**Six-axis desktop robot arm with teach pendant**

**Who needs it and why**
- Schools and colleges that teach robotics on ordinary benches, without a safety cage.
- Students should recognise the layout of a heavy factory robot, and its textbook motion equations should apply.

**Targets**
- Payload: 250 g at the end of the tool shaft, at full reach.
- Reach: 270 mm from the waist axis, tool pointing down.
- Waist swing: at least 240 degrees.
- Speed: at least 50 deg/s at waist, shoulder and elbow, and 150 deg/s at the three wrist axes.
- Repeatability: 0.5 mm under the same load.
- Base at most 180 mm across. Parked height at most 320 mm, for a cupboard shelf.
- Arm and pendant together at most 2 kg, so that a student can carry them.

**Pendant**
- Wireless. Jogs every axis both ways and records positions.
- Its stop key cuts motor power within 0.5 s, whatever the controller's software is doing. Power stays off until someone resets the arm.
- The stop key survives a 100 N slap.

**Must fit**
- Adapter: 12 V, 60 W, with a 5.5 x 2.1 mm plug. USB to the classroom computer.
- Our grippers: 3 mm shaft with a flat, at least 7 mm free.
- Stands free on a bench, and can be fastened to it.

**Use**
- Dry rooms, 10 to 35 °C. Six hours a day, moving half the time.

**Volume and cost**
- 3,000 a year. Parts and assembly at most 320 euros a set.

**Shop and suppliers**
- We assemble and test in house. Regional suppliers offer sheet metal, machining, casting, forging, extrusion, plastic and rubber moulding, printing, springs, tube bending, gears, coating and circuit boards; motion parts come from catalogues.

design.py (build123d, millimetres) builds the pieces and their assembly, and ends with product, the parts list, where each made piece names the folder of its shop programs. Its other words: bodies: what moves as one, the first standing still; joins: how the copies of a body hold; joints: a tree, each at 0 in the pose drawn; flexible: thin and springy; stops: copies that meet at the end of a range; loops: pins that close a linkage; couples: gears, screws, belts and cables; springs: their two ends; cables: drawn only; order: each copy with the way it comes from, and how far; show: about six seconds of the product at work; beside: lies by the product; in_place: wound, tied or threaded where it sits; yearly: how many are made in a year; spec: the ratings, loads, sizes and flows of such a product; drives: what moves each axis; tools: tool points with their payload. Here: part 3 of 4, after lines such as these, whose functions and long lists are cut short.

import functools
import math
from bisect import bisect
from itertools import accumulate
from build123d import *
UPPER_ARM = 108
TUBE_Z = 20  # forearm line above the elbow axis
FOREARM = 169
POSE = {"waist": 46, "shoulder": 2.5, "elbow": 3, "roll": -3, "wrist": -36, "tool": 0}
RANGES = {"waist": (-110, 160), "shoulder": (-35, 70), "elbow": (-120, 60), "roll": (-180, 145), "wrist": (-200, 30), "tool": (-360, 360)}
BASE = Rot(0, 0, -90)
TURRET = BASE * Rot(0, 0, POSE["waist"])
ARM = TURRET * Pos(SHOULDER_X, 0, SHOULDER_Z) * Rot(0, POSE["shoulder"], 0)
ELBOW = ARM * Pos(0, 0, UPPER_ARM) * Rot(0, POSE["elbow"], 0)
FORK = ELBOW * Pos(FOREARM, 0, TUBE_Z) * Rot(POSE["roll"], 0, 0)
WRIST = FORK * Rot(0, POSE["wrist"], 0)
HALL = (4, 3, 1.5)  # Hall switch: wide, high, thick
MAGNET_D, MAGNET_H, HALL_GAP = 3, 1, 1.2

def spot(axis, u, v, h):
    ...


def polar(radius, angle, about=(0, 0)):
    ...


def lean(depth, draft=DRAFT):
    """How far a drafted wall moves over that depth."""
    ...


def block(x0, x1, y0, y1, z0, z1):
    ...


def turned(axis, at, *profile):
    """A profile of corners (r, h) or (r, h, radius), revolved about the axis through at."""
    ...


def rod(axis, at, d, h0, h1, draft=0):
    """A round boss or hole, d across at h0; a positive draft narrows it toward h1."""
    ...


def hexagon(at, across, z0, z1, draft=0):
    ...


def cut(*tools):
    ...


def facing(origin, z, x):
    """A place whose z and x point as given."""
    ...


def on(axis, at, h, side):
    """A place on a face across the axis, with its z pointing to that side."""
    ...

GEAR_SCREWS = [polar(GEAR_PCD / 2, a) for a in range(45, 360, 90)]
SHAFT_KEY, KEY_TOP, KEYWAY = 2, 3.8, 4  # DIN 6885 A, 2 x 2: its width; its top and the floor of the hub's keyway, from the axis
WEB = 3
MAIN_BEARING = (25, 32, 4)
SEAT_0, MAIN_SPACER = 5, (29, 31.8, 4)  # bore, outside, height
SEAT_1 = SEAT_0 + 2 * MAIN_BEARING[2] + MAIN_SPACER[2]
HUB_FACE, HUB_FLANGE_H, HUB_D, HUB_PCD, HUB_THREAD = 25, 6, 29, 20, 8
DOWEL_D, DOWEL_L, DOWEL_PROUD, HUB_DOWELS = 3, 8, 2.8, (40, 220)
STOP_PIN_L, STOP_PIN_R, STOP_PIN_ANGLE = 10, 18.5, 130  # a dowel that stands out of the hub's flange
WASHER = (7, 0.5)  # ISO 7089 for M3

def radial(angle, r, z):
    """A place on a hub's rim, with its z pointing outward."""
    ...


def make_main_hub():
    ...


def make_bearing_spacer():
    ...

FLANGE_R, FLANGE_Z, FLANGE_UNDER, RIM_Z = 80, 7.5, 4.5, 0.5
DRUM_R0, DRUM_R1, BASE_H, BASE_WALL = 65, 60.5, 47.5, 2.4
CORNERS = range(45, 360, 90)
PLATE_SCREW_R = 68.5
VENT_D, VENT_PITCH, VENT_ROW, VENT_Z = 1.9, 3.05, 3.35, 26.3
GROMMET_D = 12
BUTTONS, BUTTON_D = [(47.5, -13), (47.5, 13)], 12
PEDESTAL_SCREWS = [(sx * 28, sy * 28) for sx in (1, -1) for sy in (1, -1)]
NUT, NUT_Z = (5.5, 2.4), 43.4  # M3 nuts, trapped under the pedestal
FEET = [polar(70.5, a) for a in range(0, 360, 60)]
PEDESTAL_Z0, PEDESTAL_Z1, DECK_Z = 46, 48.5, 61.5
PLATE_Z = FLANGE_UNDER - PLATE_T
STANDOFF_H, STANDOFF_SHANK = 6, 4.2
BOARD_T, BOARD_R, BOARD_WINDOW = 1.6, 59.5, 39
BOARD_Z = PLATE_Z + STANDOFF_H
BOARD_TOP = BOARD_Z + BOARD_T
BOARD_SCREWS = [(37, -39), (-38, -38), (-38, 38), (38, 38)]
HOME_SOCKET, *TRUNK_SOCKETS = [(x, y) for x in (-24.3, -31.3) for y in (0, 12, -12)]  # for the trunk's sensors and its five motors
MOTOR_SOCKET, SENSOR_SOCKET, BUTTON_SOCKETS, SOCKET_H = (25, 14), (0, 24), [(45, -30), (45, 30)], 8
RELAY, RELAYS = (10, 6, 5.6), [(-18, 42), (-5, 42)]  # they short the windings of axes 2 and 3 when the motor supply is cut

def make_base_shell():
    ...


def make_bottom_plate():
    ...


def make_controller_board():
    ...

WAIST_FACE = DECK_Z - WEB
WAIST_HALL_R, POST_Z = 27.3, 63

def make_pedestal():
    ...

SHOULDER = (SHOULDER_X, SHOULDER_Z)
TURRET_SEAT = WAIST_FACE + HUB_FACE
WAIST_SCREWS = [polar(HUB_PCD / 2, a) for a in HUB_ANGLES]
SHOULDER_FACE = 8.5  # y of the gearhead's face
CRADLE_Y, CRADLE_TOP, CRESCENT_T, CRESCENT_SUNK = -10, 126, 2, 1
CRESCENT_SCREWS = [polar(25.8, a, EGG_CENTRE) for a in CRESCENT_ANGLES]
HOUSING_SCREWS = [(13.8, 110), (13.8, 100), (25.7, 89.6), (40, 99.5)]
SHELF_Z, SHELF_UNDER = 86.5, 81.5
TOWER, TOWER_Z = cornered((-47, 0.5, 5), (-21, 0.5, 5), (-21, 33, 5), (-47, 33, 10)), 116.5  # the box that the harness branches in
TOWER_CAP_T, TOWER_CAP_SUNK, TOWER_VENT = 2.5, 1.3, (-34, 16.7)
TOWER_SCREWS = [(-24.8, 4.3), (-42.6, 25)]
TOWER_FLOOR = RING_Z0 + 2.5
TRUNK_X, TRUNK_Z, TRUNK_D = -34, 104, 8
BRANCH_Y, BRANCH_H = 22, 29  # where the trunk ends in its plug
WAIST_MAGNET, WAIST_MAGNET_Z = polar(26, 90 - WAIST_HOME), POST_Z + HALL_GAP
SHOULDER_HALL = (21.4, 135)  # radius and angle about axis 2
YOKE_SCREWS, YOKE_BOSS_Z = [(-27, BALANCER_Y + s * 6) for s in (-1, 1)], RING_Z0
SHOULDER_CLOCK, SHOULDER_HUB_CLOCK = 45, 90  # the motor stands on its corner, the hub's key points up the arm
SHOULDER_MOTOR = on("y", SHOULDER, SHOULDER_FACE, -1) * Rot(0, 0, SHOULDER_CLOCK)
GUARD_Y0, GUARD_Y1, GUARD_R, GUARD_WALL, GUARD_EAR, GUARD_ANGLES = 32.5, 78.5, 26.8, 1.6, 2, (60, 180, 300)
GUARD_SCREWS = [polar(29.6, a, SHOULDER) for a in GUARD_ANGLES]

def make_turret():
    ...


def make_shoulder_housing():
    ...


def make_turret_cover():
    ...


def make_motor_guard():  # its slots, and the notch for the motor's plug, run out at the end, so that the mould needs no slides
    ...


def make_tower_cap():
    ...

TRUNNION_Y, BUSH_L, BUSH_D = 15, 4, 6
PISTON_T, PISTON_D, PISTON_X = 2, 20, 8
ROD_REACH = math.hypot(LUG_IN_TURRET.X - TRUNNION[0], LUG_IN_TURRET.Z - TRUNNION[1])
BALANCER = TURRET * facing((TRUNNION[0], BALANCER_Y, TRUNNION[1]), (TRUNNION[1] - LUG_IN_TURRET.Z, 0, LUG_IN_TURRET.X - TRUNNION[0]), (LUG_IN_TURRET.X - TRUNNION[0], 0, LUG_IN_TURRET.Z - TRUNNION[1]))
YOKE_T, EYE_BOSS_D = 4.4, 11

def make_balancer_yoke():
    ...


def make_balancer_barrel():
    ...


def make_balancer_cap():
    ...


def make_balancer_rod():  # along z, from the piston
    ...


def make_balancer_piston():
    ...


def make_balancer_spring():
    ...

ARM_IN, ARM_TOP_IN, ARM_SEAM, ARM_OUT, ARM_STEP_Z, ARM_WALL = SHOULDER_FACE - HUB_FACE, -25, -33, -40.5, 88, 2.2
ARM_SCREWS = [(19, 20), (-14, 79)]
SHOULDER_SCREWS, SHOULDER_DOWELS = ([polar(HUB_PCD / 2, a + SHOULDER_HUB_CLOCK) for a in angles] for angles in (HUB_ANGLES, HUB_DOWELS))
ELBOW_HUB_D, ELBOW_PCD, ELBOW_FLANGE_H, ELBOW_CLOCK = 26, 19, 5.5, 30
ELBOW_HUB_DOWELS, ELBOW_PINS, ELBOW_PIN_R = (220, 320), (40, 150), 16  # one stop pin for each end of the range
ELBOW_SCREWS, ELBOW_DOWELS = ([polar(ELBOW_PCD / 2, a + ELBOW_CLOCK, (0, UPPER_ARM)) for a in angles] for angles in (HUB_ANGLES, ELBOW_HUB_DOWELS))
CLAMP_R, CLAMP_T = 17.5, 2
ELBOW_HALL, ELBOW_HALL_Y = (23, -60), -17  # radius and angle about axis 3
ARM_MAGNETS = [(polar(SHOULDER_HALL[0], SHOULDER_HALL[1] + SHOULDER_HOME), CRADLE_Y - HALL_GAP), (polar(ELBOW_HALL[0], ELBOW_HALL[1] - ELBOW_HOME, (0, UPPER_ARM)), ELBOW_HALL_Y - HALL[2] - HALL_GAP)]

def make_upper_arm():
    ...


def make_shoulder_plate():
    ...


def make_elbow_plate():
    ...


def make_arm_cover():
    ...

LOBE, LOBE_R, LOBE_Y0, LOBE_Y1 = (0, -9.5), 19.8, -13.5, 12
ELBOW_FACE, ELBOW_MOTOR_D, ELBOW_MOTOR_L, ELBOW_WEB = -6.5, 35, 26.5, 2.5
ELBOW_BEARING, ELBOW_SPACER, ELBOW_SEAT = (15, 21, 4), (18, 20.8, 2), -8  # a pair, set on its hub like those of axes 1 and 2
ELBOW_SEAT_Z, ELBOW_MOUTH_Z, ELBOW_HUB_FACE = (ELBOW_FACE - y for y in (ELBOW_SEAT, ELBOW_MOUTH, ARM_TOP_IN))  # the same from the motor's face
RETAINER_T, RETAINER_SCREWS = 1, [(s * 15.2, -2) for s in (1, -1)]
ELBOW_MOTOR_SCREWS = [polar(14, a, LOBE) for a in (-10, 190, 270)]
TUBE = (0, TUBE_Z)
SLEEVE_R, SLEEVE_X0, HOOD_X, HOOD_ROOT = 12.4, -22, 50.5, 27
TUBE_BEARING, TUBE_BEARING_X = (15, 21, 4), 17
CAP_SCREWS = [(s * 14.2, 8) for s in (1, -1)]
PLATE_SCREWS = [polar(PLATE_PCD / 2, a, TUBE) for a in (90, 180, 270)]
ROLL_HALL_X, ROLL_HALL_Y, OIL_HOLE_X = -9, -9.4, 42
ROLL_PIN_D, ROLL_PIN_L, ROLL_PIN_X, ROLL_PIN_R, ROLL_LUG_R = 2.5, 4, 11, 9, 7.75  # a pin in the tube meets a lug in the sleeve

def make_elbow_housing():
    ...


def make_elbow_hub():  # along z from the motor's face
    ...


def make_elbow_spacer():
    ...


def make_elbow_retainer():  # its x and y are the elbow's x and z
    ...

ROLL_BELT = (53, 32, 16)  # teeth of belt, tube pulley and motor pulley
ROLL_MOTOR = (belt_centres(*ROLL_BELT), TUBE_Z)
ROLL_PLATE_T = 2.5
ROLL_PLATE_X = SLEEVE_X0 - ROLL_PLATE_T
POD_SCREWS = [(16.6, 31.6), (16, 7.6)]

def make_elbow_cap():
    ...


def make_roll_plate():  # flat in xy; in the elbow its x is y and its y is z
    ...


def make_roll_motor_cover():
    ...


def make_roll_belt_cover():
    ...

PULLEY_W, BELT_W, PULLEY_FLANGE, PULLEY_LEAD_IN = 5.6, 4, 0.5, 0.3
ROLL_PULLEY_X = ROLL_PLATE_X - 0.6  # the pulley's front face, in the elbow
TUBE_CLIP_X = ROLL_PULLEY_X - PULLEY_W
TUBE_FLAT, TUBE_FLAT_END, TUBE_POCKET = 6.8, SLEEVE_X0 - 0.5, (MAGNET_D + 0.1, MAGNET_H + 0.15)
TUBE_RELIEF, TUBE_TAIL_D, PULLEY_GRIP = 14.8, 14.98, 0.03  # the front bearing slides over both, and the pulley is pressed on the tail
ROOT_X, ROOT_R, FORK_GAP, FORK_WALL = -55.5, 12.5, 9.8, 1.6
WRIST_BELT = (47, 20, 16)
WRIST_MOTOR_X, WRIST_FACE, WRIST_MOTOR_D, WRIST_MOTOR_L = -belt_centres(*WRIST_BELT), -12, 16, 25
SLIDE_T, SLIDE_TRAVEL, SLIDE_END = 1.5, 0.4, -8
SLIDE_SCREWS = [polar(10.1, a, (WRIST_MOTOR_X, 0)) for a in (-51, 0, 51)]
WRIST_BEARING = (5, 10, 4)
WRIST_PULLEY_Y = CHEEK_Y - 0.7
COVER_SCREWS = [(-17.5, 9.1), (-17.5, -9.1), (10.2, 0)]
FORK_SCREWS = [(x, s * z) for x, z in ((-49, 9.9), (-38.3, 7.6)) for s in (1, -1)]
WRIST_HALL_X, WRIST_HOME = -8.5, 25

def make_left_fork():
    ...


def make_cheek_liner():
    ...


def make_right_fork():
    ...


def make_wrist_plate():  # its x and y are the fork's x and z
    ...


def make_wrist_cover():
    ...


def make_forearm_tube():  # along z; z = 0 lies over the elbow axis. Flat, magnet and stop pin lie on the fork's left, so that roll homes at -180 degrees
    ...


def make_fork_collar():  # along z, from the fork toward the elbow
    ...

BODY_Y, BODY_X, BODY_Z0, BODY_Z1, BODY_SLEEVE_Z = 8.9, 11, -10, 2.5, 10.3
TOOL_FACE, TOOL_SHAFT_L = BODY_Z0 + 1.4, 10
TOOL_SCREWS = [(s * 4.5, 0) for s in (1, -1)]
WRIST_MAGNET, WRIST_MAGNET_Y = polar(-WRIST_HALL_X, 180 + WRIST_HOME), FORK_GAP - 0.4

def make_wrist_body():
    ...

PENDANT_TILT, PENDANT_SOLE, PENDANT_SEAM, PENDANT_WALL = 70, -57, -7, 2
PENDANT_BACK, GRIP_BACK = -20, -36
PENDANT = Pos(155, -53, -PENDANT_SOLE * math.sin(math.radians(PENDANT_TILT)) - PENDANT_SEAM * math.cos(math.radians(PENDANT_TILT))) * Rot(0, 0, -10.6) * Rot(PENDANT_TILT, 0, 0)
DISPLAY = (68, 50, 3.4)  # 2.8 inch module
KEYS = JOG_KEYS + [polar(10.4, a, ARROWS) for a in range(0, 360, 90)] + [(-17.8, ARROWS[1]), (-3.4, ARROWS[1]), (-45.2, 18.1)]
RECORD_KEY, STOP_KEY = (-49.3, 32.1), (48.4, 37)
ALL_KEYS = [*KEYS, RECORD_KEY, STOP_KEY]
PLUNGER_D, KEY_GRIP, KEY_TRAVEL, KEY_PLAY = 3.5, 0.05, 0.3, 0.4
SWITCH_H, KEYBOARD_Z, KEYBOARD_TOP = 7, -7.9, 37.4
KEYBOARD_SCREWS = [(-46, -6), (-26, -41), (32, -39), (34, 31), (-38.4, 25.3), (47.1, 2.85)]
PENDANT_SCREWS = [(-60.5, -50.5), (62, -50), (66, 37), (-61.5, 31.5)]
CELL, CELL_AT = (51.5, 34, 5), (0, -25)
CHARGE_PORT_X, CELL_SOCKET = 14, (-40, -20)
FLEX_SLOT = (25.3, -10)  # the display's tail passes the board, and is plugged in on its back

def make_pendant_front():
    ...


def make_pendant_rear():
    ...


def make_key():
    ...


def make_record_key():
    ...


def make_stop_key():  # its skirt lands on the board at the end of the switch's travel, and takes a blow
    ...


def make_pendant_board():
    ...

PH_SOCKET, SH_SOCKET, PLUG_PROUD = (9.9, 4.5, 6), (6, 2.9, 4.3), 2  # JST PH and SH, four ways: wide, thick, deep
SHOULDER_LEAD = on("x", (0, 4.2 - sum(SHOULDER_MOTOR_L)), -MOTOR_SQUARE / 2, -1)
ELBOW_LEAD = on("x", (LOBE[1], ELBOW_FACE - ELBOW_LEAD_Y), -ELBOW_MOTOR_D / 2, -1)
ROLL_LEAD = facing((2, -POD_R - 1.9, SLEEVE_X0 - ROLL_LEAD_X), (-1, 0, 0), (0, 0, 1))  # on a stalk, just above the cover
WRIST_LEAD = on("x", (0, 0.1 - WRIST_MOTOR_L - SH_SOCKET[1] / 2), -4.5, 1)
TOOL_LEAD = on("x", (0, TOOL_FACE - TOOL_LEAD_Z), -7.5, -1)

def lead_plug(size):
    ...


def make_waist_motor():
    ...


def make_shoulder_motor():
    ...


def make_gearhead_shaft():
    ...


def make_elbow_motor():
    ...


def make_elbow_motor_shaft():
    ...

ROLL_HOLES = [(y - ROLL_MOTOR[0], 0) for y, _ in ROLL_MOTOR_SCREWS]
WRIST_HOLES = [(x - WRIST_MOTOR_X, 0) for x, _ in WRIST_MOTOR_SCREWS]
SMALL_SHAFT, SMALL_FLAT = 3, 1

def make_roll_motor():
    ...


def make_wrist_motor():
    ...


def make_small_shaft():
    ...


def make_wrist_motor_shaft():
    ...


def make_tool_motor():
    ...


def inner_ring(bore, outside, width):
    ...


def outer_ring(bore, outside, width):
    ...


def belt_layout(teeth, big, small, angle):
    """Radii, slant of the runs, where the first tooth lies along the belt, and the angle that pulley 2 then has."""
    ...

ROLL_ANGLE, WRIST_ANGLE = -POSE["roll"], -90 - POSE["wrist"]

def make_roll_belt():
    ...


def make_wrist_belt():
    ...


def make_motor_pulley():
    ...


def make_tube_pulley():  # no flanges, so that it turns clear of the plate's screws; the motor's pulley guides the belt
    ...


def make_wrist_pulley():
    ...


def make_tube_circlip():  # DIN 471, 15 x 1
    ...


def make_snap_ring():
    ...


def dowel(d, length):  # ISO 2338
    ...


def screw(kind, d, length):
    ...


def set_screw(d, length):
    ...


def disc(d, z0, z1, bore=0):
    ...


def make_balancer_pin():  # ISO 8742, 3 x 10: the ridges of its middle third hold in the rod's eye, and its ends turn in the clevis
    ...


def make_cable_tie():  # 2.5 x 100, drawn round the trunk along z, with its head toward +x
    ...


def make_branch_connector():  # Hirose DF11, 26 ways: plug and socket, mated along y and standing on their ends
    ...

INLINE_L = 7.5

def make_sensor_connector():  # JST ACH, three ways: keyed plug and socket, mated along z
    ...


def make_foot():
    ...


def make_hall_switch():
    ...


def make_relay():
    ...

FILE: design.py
def make_grommet():  # slit, so that it goes round the trunk once its plugs have passed the hole, one at a time
    with BuildPart() as grommet:
        add(turned("z", (0, 0), (4.1, -3.2), (7.6, -3.2, 0.8), (7.6, -1.45), (GROMMET_D / 2, -1.45), (GROMMET_D / 2, 1.2), (7.6, 1.2), (7.6, 3, 0.8), (4.1, 3)))
        cut(block(-9, 0, -0.1, 0.1, -4, 4))
    return grommet.part


def make_button_body():
    with BuildPart() as body:
        add(turned("z", (0, 0), (0, -18), (5, -18), (5, -12), (BUTTON_D / 2, -12), (BUTTON_D / 2, 0), (7, 0), (7, 0.7), (6.2, 1.5), (4.6, 1.5), (4.6, -2.6), (0, -2.6)))
        add([block(x - 0.25, x + 0.25, -1.1, 1.1, -23, -18) for x in (-2.5, 2.5)])
    return body.part


def nut(across, bore, z0, z1):
    with BuildPart() as part:
        add(hexagon((0, 0), across, z0, z1))
        cut(rod("z", (0, 0), bore, z0, z1))
    return part.part


def make_button_nut():
    return nut(14, BUTTON_D + 0.08, -3, 0)


def make_tact_switch():
    with BuildPart() as switch:
        add([block(-3, 3, -3, 3, 0, 3.5)] + [block(-4.5, 4.5, y - 0.35, y + 0.35, 0, 0.3) for y in (-2.25, 2.25)])
        cut(rod("z", (0, 0), PLUNGER_D + 0.06, 1.5 - KEY_TRAVEL, 4))
    return switch.part


def socket(ways, pitch=2):
    """Top-entry JST header with its keyed plug in it."""
    half = (ways - 1) * pitch / 2
    with BuildPart() as part:
        add([block(-half - 1.95, half + 1.95, -2.25, 2.25, 0, 6), block(-half - 1.4, half + 1.4, -1.7, 1.7, 6, SOCKET_H)])
        cut(block(-half, half, -3, -1.7, 2, 7))
    return part.part


def make_cell_socket():  # JST PH, side entry, with its plug toward +x
    with BuildPart() as part:
        add([block(-3.8, 3.8, -4.95, 4.95, 0, 5.5), block(3.8, 5.6, -3.9, 3.9, 0.6, 5)])
    return part.part


def make_display():
    with BuildPart() as display:
        Box(*DISPLAY, align=(Align.CENTER, Align.CENTER, Align.MAX))
    return display.part


def make_cell():
    with BuildPart() as cell:
        Box(*CELL, align=(Align.CENTER, Align.CENTER, Align.MIN))
        fillet(cell.edges().filter_by(Axis.X), 1.5)
    return cell.part


# The sensors of axes 2 to 5 have a plug in their lead
SENSOR_PLUGS = [("turret", on("z", (-27.5, 10), 96, 1) * Rot(0, 0, 90)), ("elbow", on("z", (-22, -16), -1, -1)), ("elbow", on("y", (-10.4, 33.6), 6, -1)), ("forearm", on("y", (-39.8, -1), 3, 1) * Rot(0, 0, 90))]
LINKS = {"base": BASE, "turret": TURRET, "upper arm": ARM, "elbow": ELBOW, "forearm": FORK, "wrist": WRIST, "pendant": PENDANT}
# The other motors' faces, in their links
ELBOW_MOTOR, ROLL_MOTOR_AT = on("y", (0, 0), ELBOW_FACE, -1), on("x", ROLL_MOTOR, SLEEVE_X0, -1)
WRIST_MOTOR, TOOL_MOTOR = on("y", (WRIST_MOTOR_X, 0), WRIST_FACE, -1) * Rot(0, 0, 180), on("z", (0, 0), TOOL_FACE, -1)
MOTOR_PLUGS = [("turret", SHOULDER_MOTOR * SHOULDER_LEAD), ("elbow", ELBOW_MOTOR * ELBOW_LEAD), ("elbow", ROLL_MOTOR_AT * ROLL_LEAD), ("forearm", WRIST_MOTOR * WRIST_LEAD), ("wrist", TOOL_MOTOR * TOOL_LEAD)]
PLUGS = [LINKS[link] * at for link, at in MOTOR_PLUGS]
# The hubs: those of the waist and shoulder turn with the next link, the elbow's stays with the upper arm
WAIST_HUB, SHOULDER_HUB = TURRET * Pos(0, 0, WAIST_FACE), ARM * on("y", (0, 0), SHOULDER_FACE, -1) * Rot(0, 0, SHOULDER_HUB_CLOCK)
ELBOW_HUB = ARM * on("y", (0, UPPER_ARM), ELBOW_FACE, -1) * Rot(0, 0, ELBOW_CLOCK)

if __name__ == "__main__":
    # Places of the motors' faces, and of the shafts that turn with the next link
    waist_case, shoulder_case, elbow_case = BASE * Pos(0, 0, WAIST_FACE), TURRET * SHOULDER_MOTOR, ELBOW * ELBOW_MOTOR
    roll_case, wrist_case, tool_case = ELBOW * ROLL_MOTOR_AT, FORK * WRIST_MOTOR, WRIST * TOOL_MOTOR
    roll_out, wrist_out = roll_case * Rot(0, 0, belt_layout(*ROLL_BELT, ROLL_ANGLE)[-1]), wrist_case * Rot(0, 0, belt_layout(*WRIST_BELT, WRIST_ANGLE)[-1])
    roll_belt, wrist_belt = ELBOW * on("x", TUBE, ROLL_PULLEY_X, -1), FORK * on("y", (0, 0), WRIST_PULLEY_Y, -1) * Rot(0, 0, 180)
    tube = FORK * on("x", (0, 0), -FOREARM, 1) * Rot(0, 0, 180)
    main_cases, main_outs, main_seats = (waist_case, shoulder_case), (WAIST_HUB, SHOULDER_HUB), (SEAT_0, SEAT_1 - MAIN_BEARING[2])
    tube_seats, wrist_seats = (SLEEVE_X0, TUBE_BEARING_X), [FORK * on("y", (0, 0), s * FORK_GAP, s) for s in (1, -1)]
    buttons = [BASE * Pos(*p, BASE_H) for p in BUTTONS]
    elbow_seats, main_pins, elbow_pins = (ELBOW_SEAT_Z, ELBOW_MOUTH_Z - ELBOW_BEARING[2]), HUB_FACE - HUB_FLANGE_H / 2, ELBOW_HUB_FACE - ELBOW_FLANGE_H / 2
    dowel_places = [out * Pos(*polar(pcd / 2, a), face + DOWEL_PROUD - DOWEL_L) for out, pcd, face, angles in (*[(out, HUB_PCD, HUB_FACE, HUB_DOWELS) for out in main_outs], (ELBOW_HUB, ELBOW_PCD, ELBOW_HUB_FACE, ELBOW_HUB_DOWELS)) for a in angles]
    stop_places = [out * radial(STOP_PIN_ANGLE, STOP_PIN_R - STOP_PIN_L, main_pins) for out in main_outs] + [ELBOW_HUB * radial(a, ELBOW_PIN_R - STOP_PIN_L, elbow_pins) for a in ELBOW_PINS]
    washer_places = [TURRET * Pos(*p, TURRET_SEAT + WEB) for p in WAIST_SCREWS] + [elbow_case * Pos(*p, ELBOW_WEB) for p in ELBOW_MOTOR_SCREWS]
    drum_lean = math.degrees(math.atan((DRUM_R0 - DRUM_R1) / (BASE_H - FLANGE_Z)))
    grommet_x = -(DRUM_R0 - lean(VENT_Z - FLANGE_Z, drum_lean) - BASE_WALL / 2)
    hall_places = [BASE * Pos(0, WAIST_HALL_R, POST_Z - HALL[2]),
                   TURRET * on("y", polar(*SHOULDER_HALL, SHOULDER), CRADLE_Y + HALL[2], -1) * Rot(0, 0, SHOULDER_HALL[1] + 90),
                   ELBOW * on("y", polar(*ELBOW_HALL), ELBOW_HALL_Y, -1) * Rot(0, 0, ELBOW_HALL[1] + 90),
                   ELBOW * on("y", (ROLL_HALL_X, TUBE_Z), ROLL_HALL_Y, -1) * Rot(0, 0, 90),
                   FORK * on("y", (WRIST_HALL_X, 0), FORK_GAP + HALL[2] + 0.2, -1) * Rot(0, 0, 90)]
    magnet_places = [TURRET * on("z", WAIST_MAGNET, WAIST_MAGNET_Z + MAGNET_H, -1), *[ARM * on("y", p, y - MAGNET_H, 1) for p, y in ARM_MAGNETS],
                     tube * on("x", (0, ROLL_HALL_X), TUBE_POCKET[1] - TUBE_RELIEF / 2, -1), WRIST * on("y", WRIST_MAGNET, WRIST_MAGNET_Y - MAGNET_H, 1)]
    main_hub, main_spacer, gear_shaft, small_shaft, motor_pulley, hall, key, tact, foot = make_main_hub(), make_bearing_spacer(), make_gearhead_shaft(), make_small_shaft(), make_motor_pulley(), make_hall_switch(), make_key(), make_tact_switch(), make_foot()
    button_body, button_nut, tie, snap_ring, sensor_connector = make_button_body(), make_button_nut(), make_cable_tie(), make_snap_ring(), make_sensor_connector()

    assembly = Compound(children=[
        BASE * make_base_shell(),  # Base shell-1
        BASE * Pos(0, 0, PLATE_Z) * make_bottom_plate(),  # Bottom plate-1
        *[BASE * on("z", polar(PLATE_SCREW_R, a), PLATE_Z, -1) * screw("TAPPING", 2.9, 8) for a in CORNERS],  # Plate screw
        *[BASE * Pos(*p, PLATE_Z) * foot for p in FEET],  # Foot
        *[BASE * Pos(*p, PLATE_Z) * disc(STANDOFF_SHANK, 0, STANDOFF_H, 3) for p in BOARD_SCREWS],  # Standoff
        BASE * Pos(0, 0, BOARD_Z) * make_controller_board(),  # Controller board-1
        *[BASE * Pos(*p, BOARD_TOP) * screw("ISO7380", 3, 6) for p in BOARD_SCREWS],  # Board screw
        BASE * Pos(*HOME_SOCKET, BOARD_TOP) * Rot(0, 0, 90) * socket(6, 1.5),  # Home socket-1
        *[BASE * Pos(*p, BOARD_TOP) * Rot(0, 0, 90) * socket(4) for p in (MOTOR_SOCKET, *TRUNK_SOCKETS)],  # Motor socket
        BASE * Pos(*SENSOR_SOCKET, BOARD_TOP) * socket(3),  # Sensor socket-1
        *[BASE * Pos(*p, BOARD_TOP) * socket(2) for p in BUTTON_SOCKETS],  # Button socket
        *[BASE * Pos(*p, BOARD_TOP) * make_relay() for p in RELAYS],  # Winding relay
        buttons[0] * button_body,  # Reset button-1
        buttons[0] * disc(9, -1, 1.8),  # Reset button cap-1
        buttons[1] * button_body,  # Power button-1
        buttons[1] * disc(9, -1, 1.8),  # Power button cap-1
        *[place * Pos(0, 0, -BASE_WALL) * button_nut for place in buttons],  # Button nut
        BASE * Pos(grommet_x, 0, VENT_Z) * Rot(0, drum_lean - 90, 0) * make_grommet(),  # Grommet-1
        BASE * Pos(grommet_x, 0, VENT_Z) * Rot(0, drum_lean - 90, 0) * Pos(0, 0, -5.7) * tie,  # Cable tie-1
        *[BASE * Pos(*p, NUT_Z - NUT[1]) * nut(NUT[0], 3, 0, NUT[1]) for p in PEDESTAL_SCREWS],  # Pedestal nut
        BASE * make_pedestal(),  # Pedestal-1
        *[BASE * Pos(*p, PEDESTAL_Z1) * screw("ISO4762", 3, 8) for p in PEDESTAL_SCREWS],  # Pedestal screw
        waist_case * make_waist_motor(),  # Waist motor-1
        WAIST_HUB * gear_shaft,  # Waist motor shaft-1
        shoulder_case * make_shoulder_motor(),  # Shoulder motor-1
        SHOULDER_HUB * gear_shaft,  # Shoulder motor shaft-1
        *[case * Pos(*p, WEB) * screw("ISO7380", 3, 6) for case in main_cases for p in GEAR_SCREWS],  # Gearhead screw
        *[case * Pos(0, 0, z) * outer_ring(*MAIN_BEARING) for case in main_cases for z in main_seats],  # Main bearing outer ring
        *[out * Pos(0, 0, z) * inner_ring(*MAIN_BEARING) for out in main_outs for z in main_seats],  # Main bearing inner ring
        *[case * Pos(0, 0, SEAT_0 + MAIN_BEARING[2]) * main_spacer for case in main_cases],  # Bearing spacer
        *[out * main_hub for out in main_outs],  # Main hub
        *[case * Pos(0, 0, SEAT_1) * snap_ring for case in main_cases],  # Snap ring
        *[out * radial(0, KEY_TOP + 10, main_pins) * set_screw(4, 10) for out in main_outs],  # Main set screw
        *[place * dowel(DOWEL_D, DOWEL_L) for place in dowel_places],  # Hub dowel
        *[place * dowel(DOWEL_D, STOP_PIN_L) for place in stop_places],  # Stop pin
        *[place * disc(WASHER[0], 0, WASHER[1], 3.2) for place in washer_places],  # Washer
        *[place * Pos(0, 0, WASHER[1]) * screw("ISO4762", 3, 10) for place in washer_places[:3]],  # Turret screw
        TURRET * make_turret(),  # Turret-1
        TURRET * make_shoulder_housing(),  # Shoulder housing-1
        *[TURRET * on("y", p, SHOULDER_FACE - WEB, -1) * screw("TAPPING", 2.9, 9.5) for p in HOUSING_SCREWS],  # Housing screw
        TURRET * make_tower_cap(),  # Tower cap-1
        *[TURRET * Pos(*p, TOWER_Z + TOWER_CAP_T - TOWER_CAP_SUNK) * screw("TAPPING", 1.7, 6.5) for p in TOWER_SCREWS],  # Tower cap screw
        TURRET * Pos(TRUNK_X, BRANCH_Y, TOWER_FLOOR) * make_branch_connector(),  # Branch connector-1
        TURRET * facing((TRUNK_X, 27.8, TRUNK_Z), (0, 1, 0), (0, 0, 1)) * tie,  # Cable tie-2
        TURRET * make_motor_guard(),  # Motor guard-1
        *[TURRET * on("y", p, GUARD_Y0 + GUARD_EAR, 1) * screw("TAPPING", 2.2, 6.5) for p in GUARD_SCREWS],  # Guard screw
        TURRET * make_turret_cover(),  # Turret cover-1
        *[TURRET * on("y", p, CRADLE_Y - CRESCENT_T + CRESCENT_SUNK, -1) * screw("TAPPING", 1.7, 6.5) for p in CRESCENT_SCREWS],  # Turret cover screw

        TURRET * make_balancer_yoke(),  # Balancer yoke-1
        *[TURRET * Pos(*p, SHELF_Z + YOKE_T) * screw("TAPPING", 2.9, 13) for p in YOKE_SCREWS],  # Yoke screw
        BALANCER * make_balancer_barrel(),  # Balancer barrel-1
        BALANCER * make_balancer_cap(),  # Balancer cap-1
        *[BALANCER * on("y", (0, 0), s * TRUNNION_Y, s) * disc(BUSH_D, 0, BUSH_L, 3.2) for s in (1, -1)],  # Trunnion bush
        *[BALANCER * on("y", (0, 0), s * (TRUNNION_Y + BUSH_L), s) * screw("TAPPING", 2.9, 13) for s in (1, -1)],  # Trunnion screw
        BALANCER * facing((PISTON_X, 0, 0), (1, 0, 0), (0, 0, -1)) * make_balancer_rod(),  # Balancer rod-1
        BALANCER * on("x", (0, 0), PISTON_X, -1) * make_balancer_piston(),  # Balancer piston-1
        BALANCER * on("x", (0, 0), PISTON_X - PISTON_T, -1) * screw("ISO7380", 3, 8),  # Piston screw-1
        BALANCER * on("x", (0, 0), PISTON_X, 1) * make_balancer_spring(),  # Balancer spring-1
        BALANCER * on("y", (ROD_REACH, 0), 0, 1) * make_balancer_pin(),  # Balancer pin-1
        ARM * make_upper_arm(),  # Upper arm-1
        ARM * on("y", (0, 0), ARM_IN - WEB, -1) * make_shoulder_plate(),  # Shoulder clamp plate-1
        ARM * on("y", (0, 0), ARM_TOP_IN - WEB, -1) * make_elbow_plate(),  # Elbow clamp plate-1
        *[ARM * on("y", p, y - WEB - CLAMP_T, -1) * screw("ISO7380", 3, 10) for y, screws in ((ARM_IN, SHOULDER_SCREWS), (ARM_TOP_IN, ELBOW_SCREWS)) for p in screws],  # Arm screw
        ARM * make_arm_cover(),  # Arm cover-1
        *[ARM * on("y", p, ARM_SEAM + 1.7, 1) * screw("TAPPING", 2.2, 6.5) for p in ARM_SCREWS],  # Arm cover screw
        ELBOW * make_elbow_housing(),  # Elbow housing-1
        elbow_case * make_elbow_motor(),  # Elbow motor-1
        ELBOW_HUB * make_elbow_motor_shaft(),  # Elbow motor shaft-1
        *[place * Pos(0, 0, WASHER[1]) * screw("ISO7380", 3, 6) for place in washer_places[3:]],  # Elbow motor screw
        *[elbow_case * Pos(0, 0, z) * outer_ring(*ELBOW_BEARING) for z in elbow_seats],  # Elbow bearing outer ring
        *[ELBOW_HUB * Pos(0, 0, z) * inner_ring(*ELBOW_BEARING) for z in elbow_seats],  # Elbow bearing inner ring
        elbow_case * Pos(0, 0, ELBOW_SEAT_Z + ELBOW_BEARING[2]) * make_elbow_spacer(),  # Elbow spacer-1
        elbow_case * Pos(0, 0, ELBOW_MOUTH_Z) * make_elbow_retainer(),  # Elbow retainer-1
        *[elbow_case * Pos(*p, ELBOW_MOUTH_Z + RETAINER_T) * screw("TAPPING", 1.7, 6.5) for p in RETAINER_SCREWS],  # Retainer screw
        ELBOW_HUB * make_elbow_hub(),  # Elbow hub-1
        ELBOW_HUB * radial(0, KEY_TOP + 8, elbow_pins) * set_screw(3, 8),  # Elbow set screw-1
        ELBOW * make_elbow_cap(),  # Elbow motor cap-1
        *[ELBOW * on("y", p, LOBE_Y1 + 1.8, 1) * screw("TAPPING", 2.2, 6.5) for p in CAP_SCREWS],  # Cap screw
        ELBOW * on("x", (0, 0), ROLL_PLATE_X, 1) * make_roll_plate(),  # Roll motor plate-1
        *[ELBOW * on("x", p, ROLL_PLATE_X, -1) * screw("TAPPING", 2.2, 8) for p in PLATE_SCREWS],  # Roll plate screw
        roll_case * make_roll_motor(),  # Roll motor-1
        roll_out * small_shaft,  # Roll motor shaft-1
        *[roll_case * Pos(*p, ROLL_PLATE_T) * screw("ISO4762", 2, 5) for p in ROLL_HOLES],  # Roll motor screw
        roll_out * Pos(0, 0, SLEEVE_X0 - ROLL_PULLEY_X) * motor_pulley,  # Motor pulley-1
        roll_belt * Rot(0, 0, ROLL_ANGLE) * make_tube_pulley(),  # Tube pulley-1
        roll_belt * Pos(0, 0, PULLEY_W / 2) * make_roll_belt(),  # Roll belt-1
        tube * Pos(0, 0, TUBE_CLIP_X - 1) * Rot(0, 0, -90) * make_tube_circlip(),  # Tube circlip-1
        ELBOW * make_roll_motor_cover(),  # Roll motor cover-1
        ELBOW * make_roll_belt_cover(),  # Roll belt cover-1
        *[ELBOW * on("x", p, ROLL_PLATE_X - 2.2, -1) * screw("TAPPING", 2.2, 9.5) for p in POD_SCREWS],  # Roll cover screw
        *[ELBOW * on("x", TUBE, x, 1) * outer_ring(*TUBE_BEARING) for x in tube_seats],  # Tube bearing outer ring
        *[tube * Pos(0, 0, x) * inner_ring(*TUBE_BEARING) for x in tube_seats],  # Tube bearing inner ring
        tube * make_forearm_tube(),  # Forearm tube-1
        tube * on("x", (0, ROLL_PIN_X), -ROLL_PIN_R, 1) * dowel(ROLL_PIN_D, ROLL_PIN_L),  # Roll stop pin-1
        FORK * on("x", (0, 0), ROOT_X, -1) * make_fork_collar(),  # Fork collar-1
        FORK * make_left_fork(),  # Left fork half-1
        FORK * make_right_fork(),  # Right fork half-1
        *[FORK * on("y", p, 4, 1) * screw("TAPPING", 1.7, 8) for p in FORK_SCREWS],  # Fork screw
        FORK * make_cheek_liner(),  # Cheek liner-1
        wrist_case * make_wrist_motor(),  # Wrist motor-1
        wrist_out * make_wrist_motor_shaft(),  # Wrist motor shaft-1
        FORK * on("y", (0, 0), WRIST_FACE, -1) * make_wrist_plate(),  # Wrist motor plate-1
        *[FORK * on("y", p, WRIST_FACE - SLIDE_T, -1) * screw("TAPPING", 1.7, 6.5) for p in SLIDE_SCREWS],  # Wrist plate screw
        *[wrist_case * Pos(*p, SLIDE_T) * screw("ISO7045", 2, 4) for p in WRIST_HOLES],  # Wrist motor screw
        wrist_out * Pos(0, 0, WRIST_FACE - WRIST_PULLEY_Y) * motor_pulley,  # Motor pulley-2
        wrist_belt * Rot(0, 0, WRIST_ANGLE) * make_wrist_pulley(),  # Wrist pulley-1
        wrist_belt * Pos(0, 0, PULLEY_W / 2) * make_wrist_belt(),  # Wrist belt-1
        FORK * make_wrist_cover(),  # Wrist belt cover-1
        *[FORK * on("y", p, -19.3, -1) * screw("TAPPING", 1.7, 8) for p in COVER_SCREWS],  # Wrist cover screw
        *[seat * outer_ring(*WRIST_BEARING) for seat in wrist_seats],  # Wrist bearing outer ring
        *[seat * inner_ring(*WRIST_BEARING) for seat in wrist_seats],  # Wrist bearing inner ring
        WRIST * make_wrist_body(),  # Wrist body-1
        tool_case * make_tool_motor(),  # Tool motor-1
        tool_case * Rot(0, 0, POSE["tool"]) * small_shaft,  # Tool shaft-1
        *[tool_case * Pos(*p, TOOL_FACE - BODY_Z0) * screw("ISO7045", 1.6, 3) for p in TOOL_SCREWS],  # Tool motor screw
        *[place * hall for place in hall_places],  # Home switch
        *[place * disc(MAGNET_D, 0, MAGNET_H) for place in magnet_places],  # Home magnet
        PLUGS[0] * lead_plug(PH_SOCKET),  # Shoulder motor plug-1
        *[place * lead_plug(SH_SOCKET) for place in PLUGS[1:]],  # Motor plug
        *[LINKS[link] * place * sensor_connector for link, place in SENSOR_PLUGS],  # Sensor connector
        PENDANT * make_pendant_front(),  # Pendant front shell-1
        PENDANT * make_pendant_rear(),  # Pendant rear shell-1
        *[PENDANT * Pos(*p) * key for p in KEYS],  # Pendant key
        PENDANT * Pos(*RECORD_KEY) * make_record_key(),  # Record key-1
        PENDANT * Pos(*STOP_KEY) * make_stop_key(),  # Stop key-1
        PENDANT * Pos(0, 0, -PENDANT_WALL) * make_display(),  # Pendant display-1
        PENDANT * Pos(0, 0, KEYBOARD_Z - BOARD_T) * make_pendant_board(),  # Pendant board-1
        *[PENDANT * Pos(*p, KEYBOARD_Z) * tact for p in ALL_KEYS],  # Key switch
        *[PENDANT * Pos(*p, KEYBOARD_Z) * disc(PLUNGER_D, 1.5, SWITCH_H) for p in ALL_KEYS],  # Key switch plunger
        *[PENDANT * on("z", p, KEYBOARD_Z - BOARD_T, -1) * screw("TAPPING", 2.2, 6.5) for p in KEYBOARD_SCREWS],  # Pendant board screw
        PENDANT * on("z", CELL_SOCKET, KEYBOARD_Z - BOARD_T, -1) * make_cell_socket(),  # Cell socket-1
        PENDANT * Pos(*CELL_AT, PENDANT_BACK + PENDANT_WALL) * make_cell(),  # Pendant cell-1
        *[PENDANT * on("z", p, PENDANT_SEAM - 2.6, -1) * screw("TAPPING", 2.2, 6.5) for p in PENDANT_SCREWS],  # Pendant screw
    ])


# ---------------------------------------------------------------- Product
def place(frame, x=0, y=0, z=0):
    return [round(v, 3) for v in (frame * Pos(x, y, z)).position]


def heading(frame, way):
    """One of a frame's axes, such as "-y"."""
    vector = (frame * Pos(spot(way[1], 0, 0, int(way[0] + "1")))).position - frame.position
    return [round(v, 6) for v in vector]


def named(*entries):
    """Copies' names from "Piece" (its only copy), ("Piece", count) or ("Piece", first, last)."""
    spans = [(e, 1, 1) if isinstance(e, str) else (e[0], 1, e[1]) if len(e) == 2 else e for e in entries]
    return [f"{piece}-{k}" for piece, first, last in spans for k in range(first, last + 1)]


def put(frame, way, travel, *entries):
    return {"put": named(*entries), "from": heading(frame, way), "travel": travel}


def first(*entries):
    return {"put": named(*entries)}


def group(name, frame, way, travel, *steps):
    return [{"group": name, "steps": [s for step in steps for s in (step if isinstance(step, list) else [step])]}, {"put": ["@" + name], **({"from": heading(frame, way), "travel": travel} if way else {})}]


def bearing(frame, way, travel, name, k):
    return put(frame, way, travel, (f"{name} outer ring", k, k), (f"{name} inner ring", k, k))


def main_stack(frame, k):
    """Screws, bearings and hub of axis k; the frame is the hub's."""
    return [put(frame, "+z", 30, ("Gearhead screw", 4 * k - 3, 4 * k)),
            *group(f"hub {k}", frame, "+z", 30, first(("Main hub", k, k)), put(frame, "+z", 10, ("Hub dowel", 2 * k - 1, 2 * k)), put(frame, "-z", 20, ("Snap ring", k, k)),
                   bearing(frame, "-z", 20, "Main bearing", 2 * k), put(frame, "-z", 15, ("Bearing spacer", k, k)), bearing(frame, "-z", 10, "Main bearing", 2 * k - 1)),
            put(frame, "+x", 25, ("Main set screw", k, k)), put(frame * Rot(0, 0, STOP_PIN_ANGLE), "+x", 10, ("Stop pin", k, k))]


def axis(name, base, body, frame, way):
    return {"name": name, "type": "hinge", "on": base, "moves": body, "at": place(frame), "axis": heading(frame, way), "range": [end - POSE[name] for end in RANGES[name]]}


def moulded(folder, finish):
    return {"folder": folder, "material": "ABS", "finish": finish}


def machined(folder, finish="black anodised", material="aluminium 6061-T6"):
    return {"folder": folder, "material": material, "finish": finish}


def motor(case, shaft, name, grams, holes, d, pitch, depth, finish="black paint"):
    threads = [{"male": False, "d": d, "pitch": pitch, "from": [*p, 0], "to": [*p, -depth]} for p in holes]
    return {case: {"bought": name, "material": "mild steel S235", "finish": finish, "grams": grams[0], "threads": threads}, shaft: {"bought": name, "material": "steel C45", "finish": "steel", "grams": grams[1]}}


def rings(name, bought, grams):
    return {f"{name} {ring} ring": {"bought": bought, "material": "bearing steel 100Cr6", "finish": "steel", "grams": grams / 2} for ring in ("outer", "inner")}


def button(name, kind):
    bought = f"panel push button 12 mm, {kind}, flush, 2 A"
    return {name: {"bought": bought, "material": "stainless steel 304", "finish": "chrome", "grams": 5, "threads": [{"male": True, "d": BUTTON_D, "pitch": 0.75, "from": [0, 0, 0], "to": [0, 0, -12]}]},
            f"{name} cap": {"bought": bought, "material": "stainless steel 304", "finish": "chrome", "grams": 0.8}}


def wheel(teeth, bore, grams, kind="timing pulley"):
    return {"bought": f"GT2 {kind}, {teeth} teeth, 2 mm pitch, D bore {bore}", "material": "aluminium 6061-T6", "finish": "aluminium", "grams": grams}


def toothed_belt(teeth):
    return {"bought": f"GT2 timing belt, 2 mm pitch, {2 * teeth} long, {BELT_W} wide", "material": "rubber", "finish": "black rubber", "grams": 0.6}


def connector(kind, grams, parts="header and plug", amps=2, colour="white"):
    return {"bought": f"JST {kind} connector, {parts}, {amps} A", "material": "PA6", "finish": f"{colour} plastic", "grams": grams}


def black(bought):
    return {"bought": bought, "finish": "blackened steel"}


def cable(d, finish, *runs):
    """A cable on a smooth curve through runs of (link, point, point, ...)."""
    stops = [("base" if link == "pendant" else link, Vector(place(LINKS[link], *p))) for link, *points in runs for p in points]
    chords = [b[1] - a[1] for a, b in zip(stops, stops[1:])]
    ways = [(a.normalized() * b.length + b.normalized() * a.length).normalized() for a, b in zip(chords, chords[1:])]
    ways = [chords[0].normalized(), *ways, chords[-1].normalized()]
    return {"d": d, "finish": finish, "through": [[body, list(p), [round(v, 3) for v in way]] for (body, p), way in zip(stops, ways)]}


def wires(count, d, *runs, pins=()):
    """The wires of a motor (four) or a sensor (three), side by side round one curve; they may start on a connector's pins."""
    side, rows = Vector(3, 5, 8), []
    for body, point, way in cable(d, LEAD, *runs)["through"]:
        side = (side - Vector(way) * side.dot(Vector(way))).normalized()
        offsets = [side.rotate(Axis((0, 0, 0), way), 360 * k / count) * (d / 2 / math.sin(math.pi / count)) for k in range(count)]
        rows.append([[body, [round(v, 3) for v in Vector(point) + offset], way] for offset in offsets])
    for start, pin in zip(rows[0], pins):
        start[1] = pin
    return [{"d": d, "finish": LEAD, "through": list(through)} for through in zip(*rows)]


def plugged(k, size=SH_SOCKET):
    """The end of a lead, straight into the plug of motor k."""
    link, at = MOTOR_PLUGS[k - 2]
    return link, *[place(at, z=size[2] + PLUG_PROUD + run) for run in (size[1] / 2, 0)]


def sensor_lead(k, d, before, after):
    """The wires of home sensor k, up to their connector and on from it."""
    link, at = SENSOR_PLUGS[k - 2]
    return [*wires(3, d, (link, *before, place(at, z=-1.5), place(at))), *wires(3, d, (link, place(at, z=INLINE_L), place(at, z=INLINE_L + 1.5), *after))]


def trunk_lead(x, y, side, tier):
    """One of the trunk's six tails, with a loop that lets the floor come down far enough to plug it."""
    z = 33.5 + 2.4 * tier
    loop = [(u, side * v, z) for u, v in (polar(8.2, a, (-34, 33)) for a in range(0, 181, 45))]
    return cable(2, LEAD, ("base", (x, y, PLUG_Z), (x, y, z - 9), (x, y + side * 2.6, z - 2.6), (x + 0.5, y + side * 9, z), *loop, (-38.5, side * 19, z - 1), (-37, side * 10, z - 3),
                           (-41, side * 3, 24.5 + 2.2 * tier), (TRUNK_END, side * 1.2, 23 + 2.1 * tier)))


ORANGE, GREY, BLACK = "#f28c12 plastic", "#4a4d56 plastic", "#18181b plastic"
SLEEVED, WRAPPED, LEAD = "#6f696b plastic", "#1c1c20 plastic", "black rubber"
BOARD_PARTS = ("Home socket", ("Motor socket", 6), "Sensor socket", ("Button socket", 2), ("Winding relay", 2))
KEY_CAPS = list(enumerate(named(("Pendant key", len(KEYS)), "Record key", "Stop key"), 1))
PLUG_Z, TRUNK_END = BOARD_TOP + SOCKET_H, -49
WAIST_LOOP = ((17.6, 4, 13), (21.5, 4, 14.5), (23, 4, 20), (24, 4, 31), (29, 5, 39.5), (37, 8, 39.5), (39, 11, 32.5), (33, 13.5, 28.5), (26.5, 14, 25.5))
BUTTON_LOOP = ((0, 0.8, 20.5), (0, 5, 18.5), (1, 9, 22), (2, 10.5, 32), (3.5, 13.5, 40.5), (5, 19.5, 39.5), (3.5, 18, 29))
TOOL_POINT = place(WRIST, 0, 0, TOOL_FACE - TOOL_SHAFT_L)
FLEX_LOOP = ((30, -5.4), (27, -6.3), (FLEX_SLOT[0], -8.7), (26.8, -10.9), (31, -11.5), (35, -13.5), (33, -16.3), (28.5, -15), (25.5, -12.2), (21, -10.8), (17.6, -10.5))
STOP_PAIRS = [("waist", "Pedestal-1", ["Stop pin-1"] * 2), ("shoulder", "Shoulder housing-1", ["Stop pin-2"] * 2), ("elbow", "Elbow housing-1", ["Stop pin-3", "Stop pin-4"]), ("roll", "Elbow housing-1", ["Roll stop pin-1"] * 2)]

product = {
    "name": "Six-axis desktop robot arm with teach pendant",
    "yearly": 3000,
    "pieces": {
        "Base shell": moulded("base_shell", GREY),
        "Bottom plate": machined("bottom_plate", "zinc steel", "galvanised steel DX51D"),
        "Controller board": {"folder": "controller_board", "material": "FR4", "finish": "green"},
        "Pedestal": machined("pedestal", "black paint", "aluminium A380"),
        "Main hub": machined("main_hub"),
        "Bearing spacer": machined("bearing_spacer", "aluminium"),
        "Turret": moulded("turret", GREY),
        "Turret cover": moulded("turret_cover", GREY),
        "Shoulder housing": machined("shoulder_housing", "#4a4d56 paint", "aluminium A380"),
        "Tower cap": moulded("tower_cap", GREY),
        "Motor guard": moulded("motor_guard", BLACK),
        "Balancer yoke": moulded("balancer_yoke", GREY),
        "Balancer barrel": moulded("balancer_barrel", GREY),
        "Balancer cap": moulded("balancer_cap", GREY),
        "Balancer rod": machined("balancer_rod", "dark grey anodised"),
        "Balancer piston": machined("balancer_piston", "white plastic", "acetal (POM)"),
        "Balancer spring": {"folder": "balancer_spring", "material": "spring steel", "finish": "zinc steel"},
        "Upper arm": moulded("upper_arm", ORANGE),
        "Shoulder clamp plate": machined("shoulder_plate", material="aluminium 5052-H32"),
        "Elbow clamp plate": machined("elbow_plate", material="aluminium 5052-H32"),
        "Arm cover": moulded("arm_cover", ORANGE),
        "Elbow housing": moulded("elbow_housing", GREY),
        "Elbow hub": machined("elbow_hub"),
        "Elbow spacer": machined("elbow_spacer", "aluminium"),
        "Elbow retainer": machined("elbow_retainer", material="aluminium 5052-H32"),
        "Elbow motor cap": moulded("elbow_cap", BLACK),
        "Roll motor plate": machined("roll_plate", "dark grey anodised", "aluminium 5052-H32"),
        "Roll motor cover": moulded("roll_motor_cover", BLACK),
        "Roll belt cover": moulded("roll_belt_cover", BLACK),
        "Forearm tube": machined("forearm_tube"),
        "Fork collar": machined("fork_collar"),
        "Left fork half": moulded("left_fork", ORANGE),
        "Right fork half": moulded("right_fork", ORANGE),
        "Cheek liner": moulded("cheek_liner", ORANGE),
        "Wrist motor plate": machined("wrist_plate", "aluminium", "aluminium 5052-H32"),
        "Wrist belt cover": moulded("wrist_cover", ORANGE),
        "Wrist body": moulded("wrist_body", GREY),
        "Pendant front shell": moulded("pendant_front", ORANGE),
        "Pendant rear shell": moulded("pendant_rear", ORANGE),
        "Pendant key": moulded("key", "#77787c plastic"),
        "Record key": moulded("record_key", "#d9d9d9 plastic"),
        "Stop key": moulded("stop_key", "#dc1428 plastic"),
        "Pendant board": {"folder": "pendant_board", "material": "FR4", "finish": "green"},
        **motor("Waist motor", "Waist motor shaft", "stepper motor NEMA 14 x 22, 0.08 N m, 0.6 A, 6 ohm, with 32 mm planetary gearbox 19:1, keyed shaft", (234, 6), GEAR_SCREWS, 3, 0.5, 5),
        **motor("Shoulder motor", "Shoulder motor shaft", "stepper motor NEMA 14 x 34, 0.14 N m, 1 A, 2.7 ohm, with 32 mm planetary gearbox 50:1, keyed shaft", (329, 6), GEAR_SCREWS, 3, 0.5, 5),
        **motor("Elbow motor", "Elbow motor shaft", "35 mm can stepper motor, 0.5 A, 5.5 ohm, with spur gearbox 64:1, keyed shaft", (105, 5), ELBOW_MOTOR_SCREWS, 3, 0.5, 4, "zinc steel"),
        **motor("Roll motor", "Roll motor shaft", "25 mm can stepper motor, 0.4 A, 6 ohm, with spur gearbox 20:1", (54, 1), ROLL_HOLES, 2, 0.4, 4, "zinc steel"),
        **motor("Wrist motor", "Wrist motor shaft", "16 mm can stepper motor, 0.3 A, 6 ohm, with planetary gearbox 45:1", (24, 1), WRIST_HOLES, 2, 0.4, 4, "zinc steel"),
        **motor("Tool motor", "Tool shaft", "15 mm can stepper motor, 0.25 A, 6 ohm, with 12 mm spur gearbox 20:1", (12, 1), TOOL_SCREWS, 1.6, 0.35, 2.5, "zinc steel"),
        **rings("Main bearing", "ball bearing 6705-ZZ, 25 x 32 x 4", 7),
        **rings("Tube bearing", "ball bearing 6702-ZZ, 15 x 21 x 4", 3.6),
        **rings("Elbow bearing", "ball bearing 6702-ZZ, 15 x 21 x 4", 3.6),
        **rings("Wrist bearing", "ball bearing MR105-ZZ, 5 x 10 x 4", 1.2),
        "Motor pulley": wheel(ROLL_BELT[2], SMALL_SHAFT, 1.1),
        "Tube pulley": wheel(ROLL_BELT[1], TUBE_BEARING[0], 2.3, "timing pulley without flanges"),
        "Wrist pulley": wheel(WRIST_BELT[1], WRIST_BEARING[0], 1.6),
        "Roll belt": toothed_belt(ROLL_BELT[0]),
        "Wrist belt": toothed_belt(WRIST_BELT[0]),
        **button("Reset button", "momentary"),
        **button("Power button", "latching"),
        "Button nut": {"bought": "panel nut M12 x 0.75", "material": "brass C360", "finish": "chrome", "grams": 1.1, "threads": [{"male": False, "d": BUTTON_D, "pitch": 0.75, "from": [0, 0, 0], "to": [0, 0, -3]}]},
        "Home switch": {"bought": "Hall sensor home switch DRV5023AJ, 12 mT, 5 V, TO-92", "material": "bakelite", "finish": "black plastic", "grams": 0.1},
        "Home magnet": {"bought": "MAGNET 3x1"},
        **{name: {"bought": "tact switch 6 x 6 x 7, SMD, 50 mA", "material": "PA6-GF30", "finish": "black plastic", "grams": grams} for name, grams in (("Key switch", 0.25), ("Key switch plunger", 0.05))},
        "Pendant display": {"bought": "2.8 inch TFT display module, SPI, 3.3 V", "material": "glass", "finish": "#a9d3f2 plastic", "grams": 22},
        "Pendant cell": {"bought": "lithium pouch cell 503450, 3.7 V 1 Ah, with protection and thermistor", "material": "aluminium 3003-H14", "finish": "aluminium", "grams": 20},
        "Home socket": connector("ZE 6-way", 0.5),
        "Motor socket": connector("PH 4-way", 0.5),
        "Sensor socket": connector("PH 3-way", 0.4),
        "Button socket": connector("PH 2-way", 0.3),
        "Cell socket": connector("PH 3-way side-entry", 0.5),
        "Winding relay": {"bought": "signal relay, two changeover contacts, 2 A, 12 V coil, 10 x 6 x 5.6", "material": "PA6-GF30", "finish": "black plastic", "grams": 0.8},
        "Shoulder motor plug": connector("PH 4-way", 0.15, "plug"),
        "Motor plug": connector("SH 4-way", 0.05, "plug", 1, "black"),
        "Sensor connector": connector("ACH 3-way in-line", 0.06, "plug and socket", colour="black"),
        "Branch connector": {"bought": "Hirose DF11 26-way in-line connector, plug and socket, 2 A", "material": "PA6", "finish": "black plastic", "grams": 2.5},
        "Cable tie": {"bought": "cable tie 2.5 x 100, nylon, 80 N", "material": "PA6", "finish": "black plastic", "grams": 0.3, "flexible": True},
        "Grommet": {"bought": "split rubber grommet 12 x 8", "material": "rubber", "finish": "black rubber", "grams": 0.8},
        "Tube circlip": {"bought": "shaft circlip DIN 471 15 x 1, groove 14.3 x 1.1", "material": "spring steel", "finish": "blackened steel", "grams": 0.7, "flexible": True},
        "Snap ring": {"bought": "flat snap ring SB 32 for a bore, groove 33 x 1.6", "material": "spring steel", "finish": "blackened steel", "grams": 2.5, "flexible": True},
        "Trunnion bush": {"bought": "nylon spacer sleeve M3 x 4, 3.2 x 6", "material": "PA6", "finish": "black plastic", "grams": 0.1},
        "Foot": {"bought": "FOOT 10x3"},
        "Standoff": {"bought": "STANDOFF M3x6"},
        "Pedestal nut": {"bought": "ISO4032 M3"},
        "Hub dowel": {"bought": "ISO2338 3x8"},
        "Stop pin": black("ISO2338 3x10"),
        "Roll stop pin": {"bought": "ISO2338 2.5x4"},
        "Washer": black("ISO7089 M3"),  # captive on its screw
        "Balancer pin": {"bought": "grooved pin ISO 8742 3 x 10", "material": "mild steel S235", "finish": "zinc steel", "grams": 0.55},
        # Set screws, the piston screw and the screws in hubs and motors carry a nylon locking patch (liquid thread lock would craze ABS)
        "Main set screw": black("ISO4026 M4x10"),
        "Elbow set screw": black("ISO4026 M3x8"),
        "Arm screw": black("ISO7380 M3x10"),
        "Turret screw": black("ISO4762 M3x10"),
        "Pedestal screw": black("ISO4762 M3x8"),
        "Piston screw": black("ISO7380 M3x8"),
        "Roll motor screw": black("ISO4762 M2x5"),
        "Wrist motor screw": black("ISO7045 M2x4"),
        "Tool motor screw": {"bought": "ISO7045 M1.6x3"},
        "Plate screw": black("TAPPING 2.9x8"),
        "Housing screw": black("TAPPING 2.9x9.5"),
        "Roll plate screw": black("TAPPING 2.2x8"),
        "Roll cover screw": black("TAPPING 2.2x9.5"),
        **{f"{name} screw": black("ISO7380 M3x6") for name in ("Board", "Gearhead", "Elbow motor")},
        **{f"{name} screw": black("TAPPING 2.9x13") for name in ("Yoke", "Trunnion")},
        **{f"{name} screw": black("TAPPING 1.7x6.5") for name in ("Turret cover", "Tower cap", "Retainer", "Wrist plate")},
        **{f"{name} screw": black("TAPPING 1.7x8") for name in ("Fork", "Wrist cover")},
        **{f"{name} screw": black("TAPPING 2.2x6.5") for name in ("Arm cover", "Cap", "Guard", "Pendant", "Pendant board")},
    },
    "bodies": {
        "base": named("Base shell"),
        "turret": named("Turret", "Waist motor shaft", ("Main bearing inner ring", 2), "Main hub", "Main set screw", ("Turret screw", 3), "Shoulder motor", ("Gearhead screw", 5, 8), ("Main bearing outer ring", 3, 4),
                        ("Bearing spacer", 2, 2), "Turret cover", ("Turret cover screw", 2), "Balancer yoke", ("Yoke screw", 2), ("Home switch", 2, 2), "Home magnet", "Branch connector", ("Cable tie", 2, 2),
                        "Shoulder housing", ("Housing screw", 4), ("Snap ring", 2, 2), ("Hub dowel", 2), "Stop pin", ("Washer", 3), "Tower cap", ("Tower cap screw", 2), "Shoulder motor plug", "Sensor connector", "Motor guard", ("Guard screw", 3)),
        "upper arm": named("Upper arm", "Shoulder motor shaft", ("Main bearing inner ring", 3, 4), ("Main hub", 2, 2), ("Main set screw", 2, 2), "Shoulder clamp plate", "Elbow clamp plate", ("Arm screw", 6), "Arm cover", ("Arm cover screw", 2),
                           "Elbow motor shaft", ("Elbow bearing inner ring", 2), "Elbow hub", "Elbow set screw", ("Home magnet", 2, 3), ("Hub dowel", 3, 6), ("Stop pin", 2, 4)),
        "elbow": named("Elbow housing", "Elbow motor", ("Elbow motor screw", 3), ("Elbow bearing outer ring", 2), "Elbow motor cap", ("Cap screw", 2), "Roll motor plate", ("Roll plate screw", 3), "Roll motor", ("Roll motor screw", 2),
                       "Roll belt", "Roll motor cover", "Roll belt cover", ("Roll cover screw", 2), ("Tube bearing outer ring", 2), ("Home switch", 3, 4),
                       "Elbow spacer", "Elbow retainer", ("Retainer screw", 2), ("Washer", 4, 6), ("Motor plug", 2), ("Sensor connector", 2, 3)),
        "forearm": named("Forearm tube", "Tube pulley", "Tube circlip", ("Tube bearing inner ring", 2), "Fork collar", "Left fork half", "Right fork half", ("Fork screw", 4), "Cheek liner", "Wrist motor", ("Wrist motor screw", 2),
                         "Wrist belt", "Wrist belt cover", ("Wrist cover screw", 3), ("Wrist bearing outer ring", 2), ("Home switch", 5, 5), ("Home magnet", 4, 4),
                         "Roll stop pin", "Wrist motor plate", ("Wrist plate screw", 3), ("Motor plug", 3, 3), ("Sensor connector", 4, 4)),
        "wrist": named("Wrist body", "Wrist pulley", ("Wrist bearing inner ring", 2), "Tool motor", ("Tool motor screw", 2), ("Home magnet", 5, 5), ("Motor plug", 4, 4)),
        "tool": named("Tool shaft"),
        "roll pinion": named("Roll motor shaft", "Motor pulley"),
        "wrist pinion": named("Wrist motor shaft", ("Motor pulley", 2, 2)),
        "balancer barrel": named("Balancer barrel", "Balancer cap", ("Trunnion bush", 2), ("Trunnion screw", 2), "Balancer spring"),
        "balancer rod": named("Balancer rod", "Balancer piston", "Piston screw", "Balancer pin"),
        "reset cap": named("Reset button cap"),
        "power cap": named("Power button cap"),
        **{f"key {k}": [cap, f"Key switch plunger-{k}"] for k, cap in KEY_CAPS},
    },
    "joins": [
        *[[copy, "Bottom plate-1", "press"] for copy in named(("Standoff", 4))],
        *[[copy, "Bottom plate-1", "glue"] for copy in named(("Foot", len(FEET)))],
        *[[copy, "Base shell-1", "press"] for copy in named(("Pedestal nut", 4))],
        *[[copy, "Controller board-1", "solder"] for copy in named(*BOARD_PARTS)],
        ["Grommet-1", "Base shell-1", "snap"],
        *[[ring, seat + "-1", "press"] for seat, rings_in in (("Pedestal", ("Main bearing outer ring", 2)), ("Shoulder housing", ("Main bearing outer ring", 3, 4)), ("Main hub", ("Main bearing inner ring", 2)),
                                                              ("Elbow housing", ("Elbow bearing outer ring", 2)), ("Elbow hub", ("Elbow bearing inner ring", 2)), ("Elbow housing", ("Tube bearing outer ring", 2)),
                                                              ("Forearm tube", ("Tube bearing inner ring", 2)), ("Left fork half", "Wrist bearing outer ring"), ("Right fork half", ("Wrist bearing outer ring", 2, 2)),
                                                              ("Wrist body", ("Wrist bearing inner ring", 2))) for ring in named(rings_in)],
        *[[ring, "Main hub-2", "press"] for ring in named(("Main bearing inner ring", 3, 4))],
        ["Balancer pin-1", "Balancer rod-1", "press"],
        *[[pin, hub, "press"] for hub, pins in (("Main hub-1", (("Hub dowel", 2), "Stop pin")), ("Main hub-2", (("Hub dowel", 3, 4), ("Stop pin", 2, 2))),
                                                ("Elbow hub-1", (("Hub dowel", 5, 6), ("Stop pin", 3, 4))), ("Forearm tube-1", ("Roll stop pin",))) for pin in named(*pins)],
        ["Snap ring-1", "Pedestal-1", "snap"],
        ["Snap ring-2", "Shoulder housing-1", "snap"],
        ["Shoulder housing-1", "Turret-1", "press"],
        ["Arm cover-1", "Upper arm-1", "glue"],  # solvent cement along seam and lip, while the two screws hold it
        *[[plug, f"{name} motor-1", "press"] for plug, name in zip(named("Shoulder motor plug", ("Motor plug", 4)), ("Shoulder", "Elbow", "Roll", "Wrist", "Tool"))],
        ["Tube pulley-1", "Forearm tube-1", "press"],
        ["Motor pulley-1", "Roll motor shaft-1", "glue"],  # epoxy in the D bore; the flat carries the torque
        ["Motor pulley-2", "Wrist motor shaft-1", "glue"],
        ["Wrist pulley-1", "Wrist body-1", "press"],
        ["Tube circlip-1", "Forearm tube-1", "snap"],
        ["Fork collar-1", "Forearm tube-1", "glue"],
        ["Cheek liner-1", "Left fork half-1", "glue"],
        *[[copy, seat + "-1", "glue"] for copy, seat in zip(named(("Home switch", 5)), ("Pedestal", "Turret", "Elbow housing", "Elbow housing", "Left fork half"))],
        *[[copy, seat + "-1", "glue"] for copy, seat in zip(named(("Home magnet", 5)), ("Turret", "Upper arm", "Upper arm", "Forearm tube", "Wrist body"))],
        *[[copy, "Pendant board-1", "solder"] for copy in named(("Key switch", len(ALL_KEYS)))],
        *[[cap, f"Key switch plunger-{k}", "press"] for k, cap in KEY_CAPS],
        ["Cell socket-1", "Pendant board-1", "solder"],
        ["Pendant display-1", "Pendant front shell-1", "glue"],  # double-sided tape round its rim
        ["Pendant cell-1", "Pendant rear shell-1", "glue"],  # stretch-release tape, so that it can be changed
    ],
